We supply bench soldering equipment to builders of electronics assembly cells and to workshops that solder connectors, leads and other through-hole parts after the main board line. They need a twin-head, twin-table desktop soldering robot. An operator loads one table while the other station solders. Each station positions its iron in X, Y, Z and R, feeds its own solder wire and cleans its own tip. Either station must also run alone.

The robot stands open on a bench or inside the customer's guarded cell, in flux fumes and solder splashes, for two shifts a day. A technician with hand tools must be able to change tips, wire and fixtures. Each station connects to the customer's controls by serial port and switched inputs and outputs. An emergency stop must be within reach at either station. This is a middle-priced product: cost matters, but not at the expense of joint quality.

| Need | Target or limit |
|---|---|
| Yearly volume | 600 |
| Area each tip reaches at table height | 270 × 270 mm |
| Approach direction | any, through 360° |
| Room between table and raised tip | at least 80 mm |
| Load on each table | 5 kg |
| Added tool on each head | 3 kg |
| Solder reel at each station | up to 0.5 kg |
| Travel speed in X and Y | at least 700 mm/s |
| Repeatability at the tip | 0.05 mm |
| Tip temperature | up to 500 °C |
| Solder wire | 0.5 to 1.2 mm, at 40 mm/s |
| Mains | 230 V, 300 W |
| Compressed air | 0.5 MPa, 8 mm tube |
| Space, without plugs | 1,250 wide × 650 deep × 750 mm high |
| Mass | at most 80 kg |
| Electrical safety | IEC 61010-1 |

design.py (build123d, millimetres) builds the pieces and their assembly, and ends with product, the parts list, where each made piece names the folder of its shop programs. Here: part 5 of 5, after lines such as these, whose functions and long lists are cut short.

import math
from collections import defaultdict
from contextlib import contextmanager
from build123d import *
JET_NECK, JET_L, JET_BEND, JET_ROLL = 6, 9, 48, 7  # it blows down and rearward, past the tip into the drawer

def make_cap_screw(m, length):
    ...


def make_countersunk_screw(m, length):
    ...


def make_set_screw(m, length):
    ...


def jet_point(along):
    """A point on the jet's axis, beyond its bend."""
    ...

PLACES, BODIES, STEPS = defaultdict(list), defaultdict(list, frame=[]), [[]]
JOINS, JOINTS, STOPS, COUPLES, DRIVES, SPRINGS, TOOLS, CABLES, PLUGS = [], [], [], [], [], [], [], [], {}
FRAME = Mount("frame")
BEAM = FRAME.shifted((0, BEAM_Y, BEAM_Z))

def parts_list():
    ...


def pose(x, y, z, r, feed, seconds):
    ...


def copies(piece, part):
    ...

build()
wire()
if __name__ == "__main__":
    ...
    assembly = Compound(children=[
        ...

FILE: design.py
        *copies("Cap screw M5x25", make_cap_screw(5, 25)),  # Cap screw M5x25
        *copies("Cap screw M5x50", make_cap_screw(5, 50)),  # Cap screw M5x50
        *copies("Cap screw M6x30", make_cap_screw(6, 30)),  # Cap screw M6x30
        *copies("Cap screw M8x30", make_cap_screw(8, 30)),  # Cap screw M8x30
        *copies("Countersunk screw M3x8", make_countersunk_screw(3, 8)),  # Countersunk screw M3x8
        *copies("Countersunk screw M3x10", make_countersunk_screw(3, 10)),  # Countersunk screw M3x10
        *copies("Countersunk screw M4x12", make_countersunk_screw(4, 12)),  # Countersunk screw M4x12
        *copies("Countersunk screw M4x16", make_countersunk_screw(4, 16)),  # Countersunk screw M4x16
        *copies("Countersunk screw M5x16", make_countersunk_screw(5, 16)),  # Countersunk screw M5x16
        *copies("Set screw M3x3", make_set_screw(3, 3)),  # Set screw M3x3
        *copies("Set screw M3x4", make_set_screw(3, 4)),  # Set screw M3x4
        *copies("Set screw M3x6", make_set_screw(3, 6)),  # Set screw M3x6
        *copies("Set screw M4x4", make_set_screw(4, 4)),  # Set screw M4x4
        *copies("Set screw M4x6", make_set_screw(4, 6)),  # Set screw M4x6
        *copies("Set screw M4x10", make_set_screw(4, 10)),  # Set screw M4x10
    ])
    product = {
        "name": "Twin-head desktop soldering robot",
        "yearly": 600,
        "pieces": parts_list(),
        "bodies": BODIES,
        "joins": JOINS,
        "joints": JOINTS,
        # Soft limits are taught with each fixture: the last 9 of Z lie below the bare table's top, at table height the cleaner takes the outer 40 of X, and two irons at 45 degrees cost each station the inner 30
        "stops": STOPS,  # the buffers of X, Y and Z stand 0.5 beyond the strokes
        "couples": COUPLES,
        "drives": DRIVES,
        "springs": SPRINGS,
        "tools": TOOLS,
        # Mains 230 V, 2.9 A at most, 4 A fuse: inlet, terminal strip, then in each station the red rocker to its supply, and the heater contactor and green rocker to the outlet
        #   of its temperature controller. Earth runs from the inlet to a stud of its own and to the strip, and from there to both outlets, both
        #   supplies, the front panel, the pan, the hatch and the frame.
        # 24 V, 6.5 A in each station: its supply feeds the board (0.6 A) and, through the stop relay, five drivers (5 A), the Z brake (0.4 A), the valve (0.1 A) and the heater contactor (0.1 A).
        # Common 24 V, 0.2 A: from either board through a diode, for the fan and the stop relay, so that each station also runs alone.
        # 5 V, 1 A: the board's converter, for its logic, the sensors and the drivers' inputs.
        # Heater 24 V, 6.3 A, thermocouple and the tip's earth: from the temperature controller, up the column and through the chain to the socket in the
        #   feeder; the iron's own lead plugs in there and ends on the cartridge's socket, whose earth contact grips the sheath. Both cables have five cores,
        #   two of 0.75 mm2 for the heater.
        # X, Y and Z motors, 3 A: a 4.2 A driver each. R and feeder motors, 1.5 A: a 2.2 A driver each. Each has a four-core cable.
        # Z brake: the board's brake output and a two-core cable; the board opens it once the driver holds, and it closes when the relay drops.
        # The Y switch has its own input lead; the X, Z and R switches and the wire sensor plug into the head's junction and share its six-core cable. No encoders.
        # Both stop buttons lie in series in both channels of the relay, which closes again only on a home button; a further contact tells each board.
        "cables": CABLES,
        "order": STEPS[0],
        "show": [
            pose((-85, 103), (23, 23), (0, 30), (0, 0), 0, 1),  # over the tables
            pose((-85, 103), (23, 23), (-72, -42), (0, 0), 0, 0.6),  # down to the first joints
            pose((-115, 133), (23, 23), (-72, -42), (0, 0), 240, 0.9),  # drag soldering, with wire fed
            pose((-45, 63), (-10, 60), (-20, 10), (90, -90), 220, 0.8),  # lift, pull the wire back, turn
            pose((-45, 63), (-10, 60), (-72, -42), (90, -90), 400, 0.7),  # the second joints
            pose((-45, 63), (-10, 60), (10, 40), (0, 0), 380, 0.5),  # lift
            pose((-250, 268), (-120, 150), (10, 40), (0, 0), 380, 0.9),  # to the cleaners
            pose((-250, 268), (-120, 150), (-67, -37), (0, 0), 380, 0.4),  # into the air jets, at the mouths of the drawers
            pose((-250, 268), (-120, 150), (0, 30), (0, 0), 380, 0.3),
            pose((0, 0), (0, 0), (0, 0), (0, 0), 360, 0.9),
        ],
        "carries": [{"on": [f"Table-{n}"], "newtons": 50} for n in (1, 2)],
        "spec": {"grams": 65000, "volts": 230, "watts": 300, "hot": {"Heater-1": 500, "Heater-2": 500},
                 "flows": [{"of": "air", "bar": 5, "bore": 1.2, "in": PLUGS[f"jet {n}"].point((0, 0, 15)), "out": PLUGS[f"jet {n}"].point(jet_point(JET_L - 1))}
                           for n in (1, 2)]},
    }
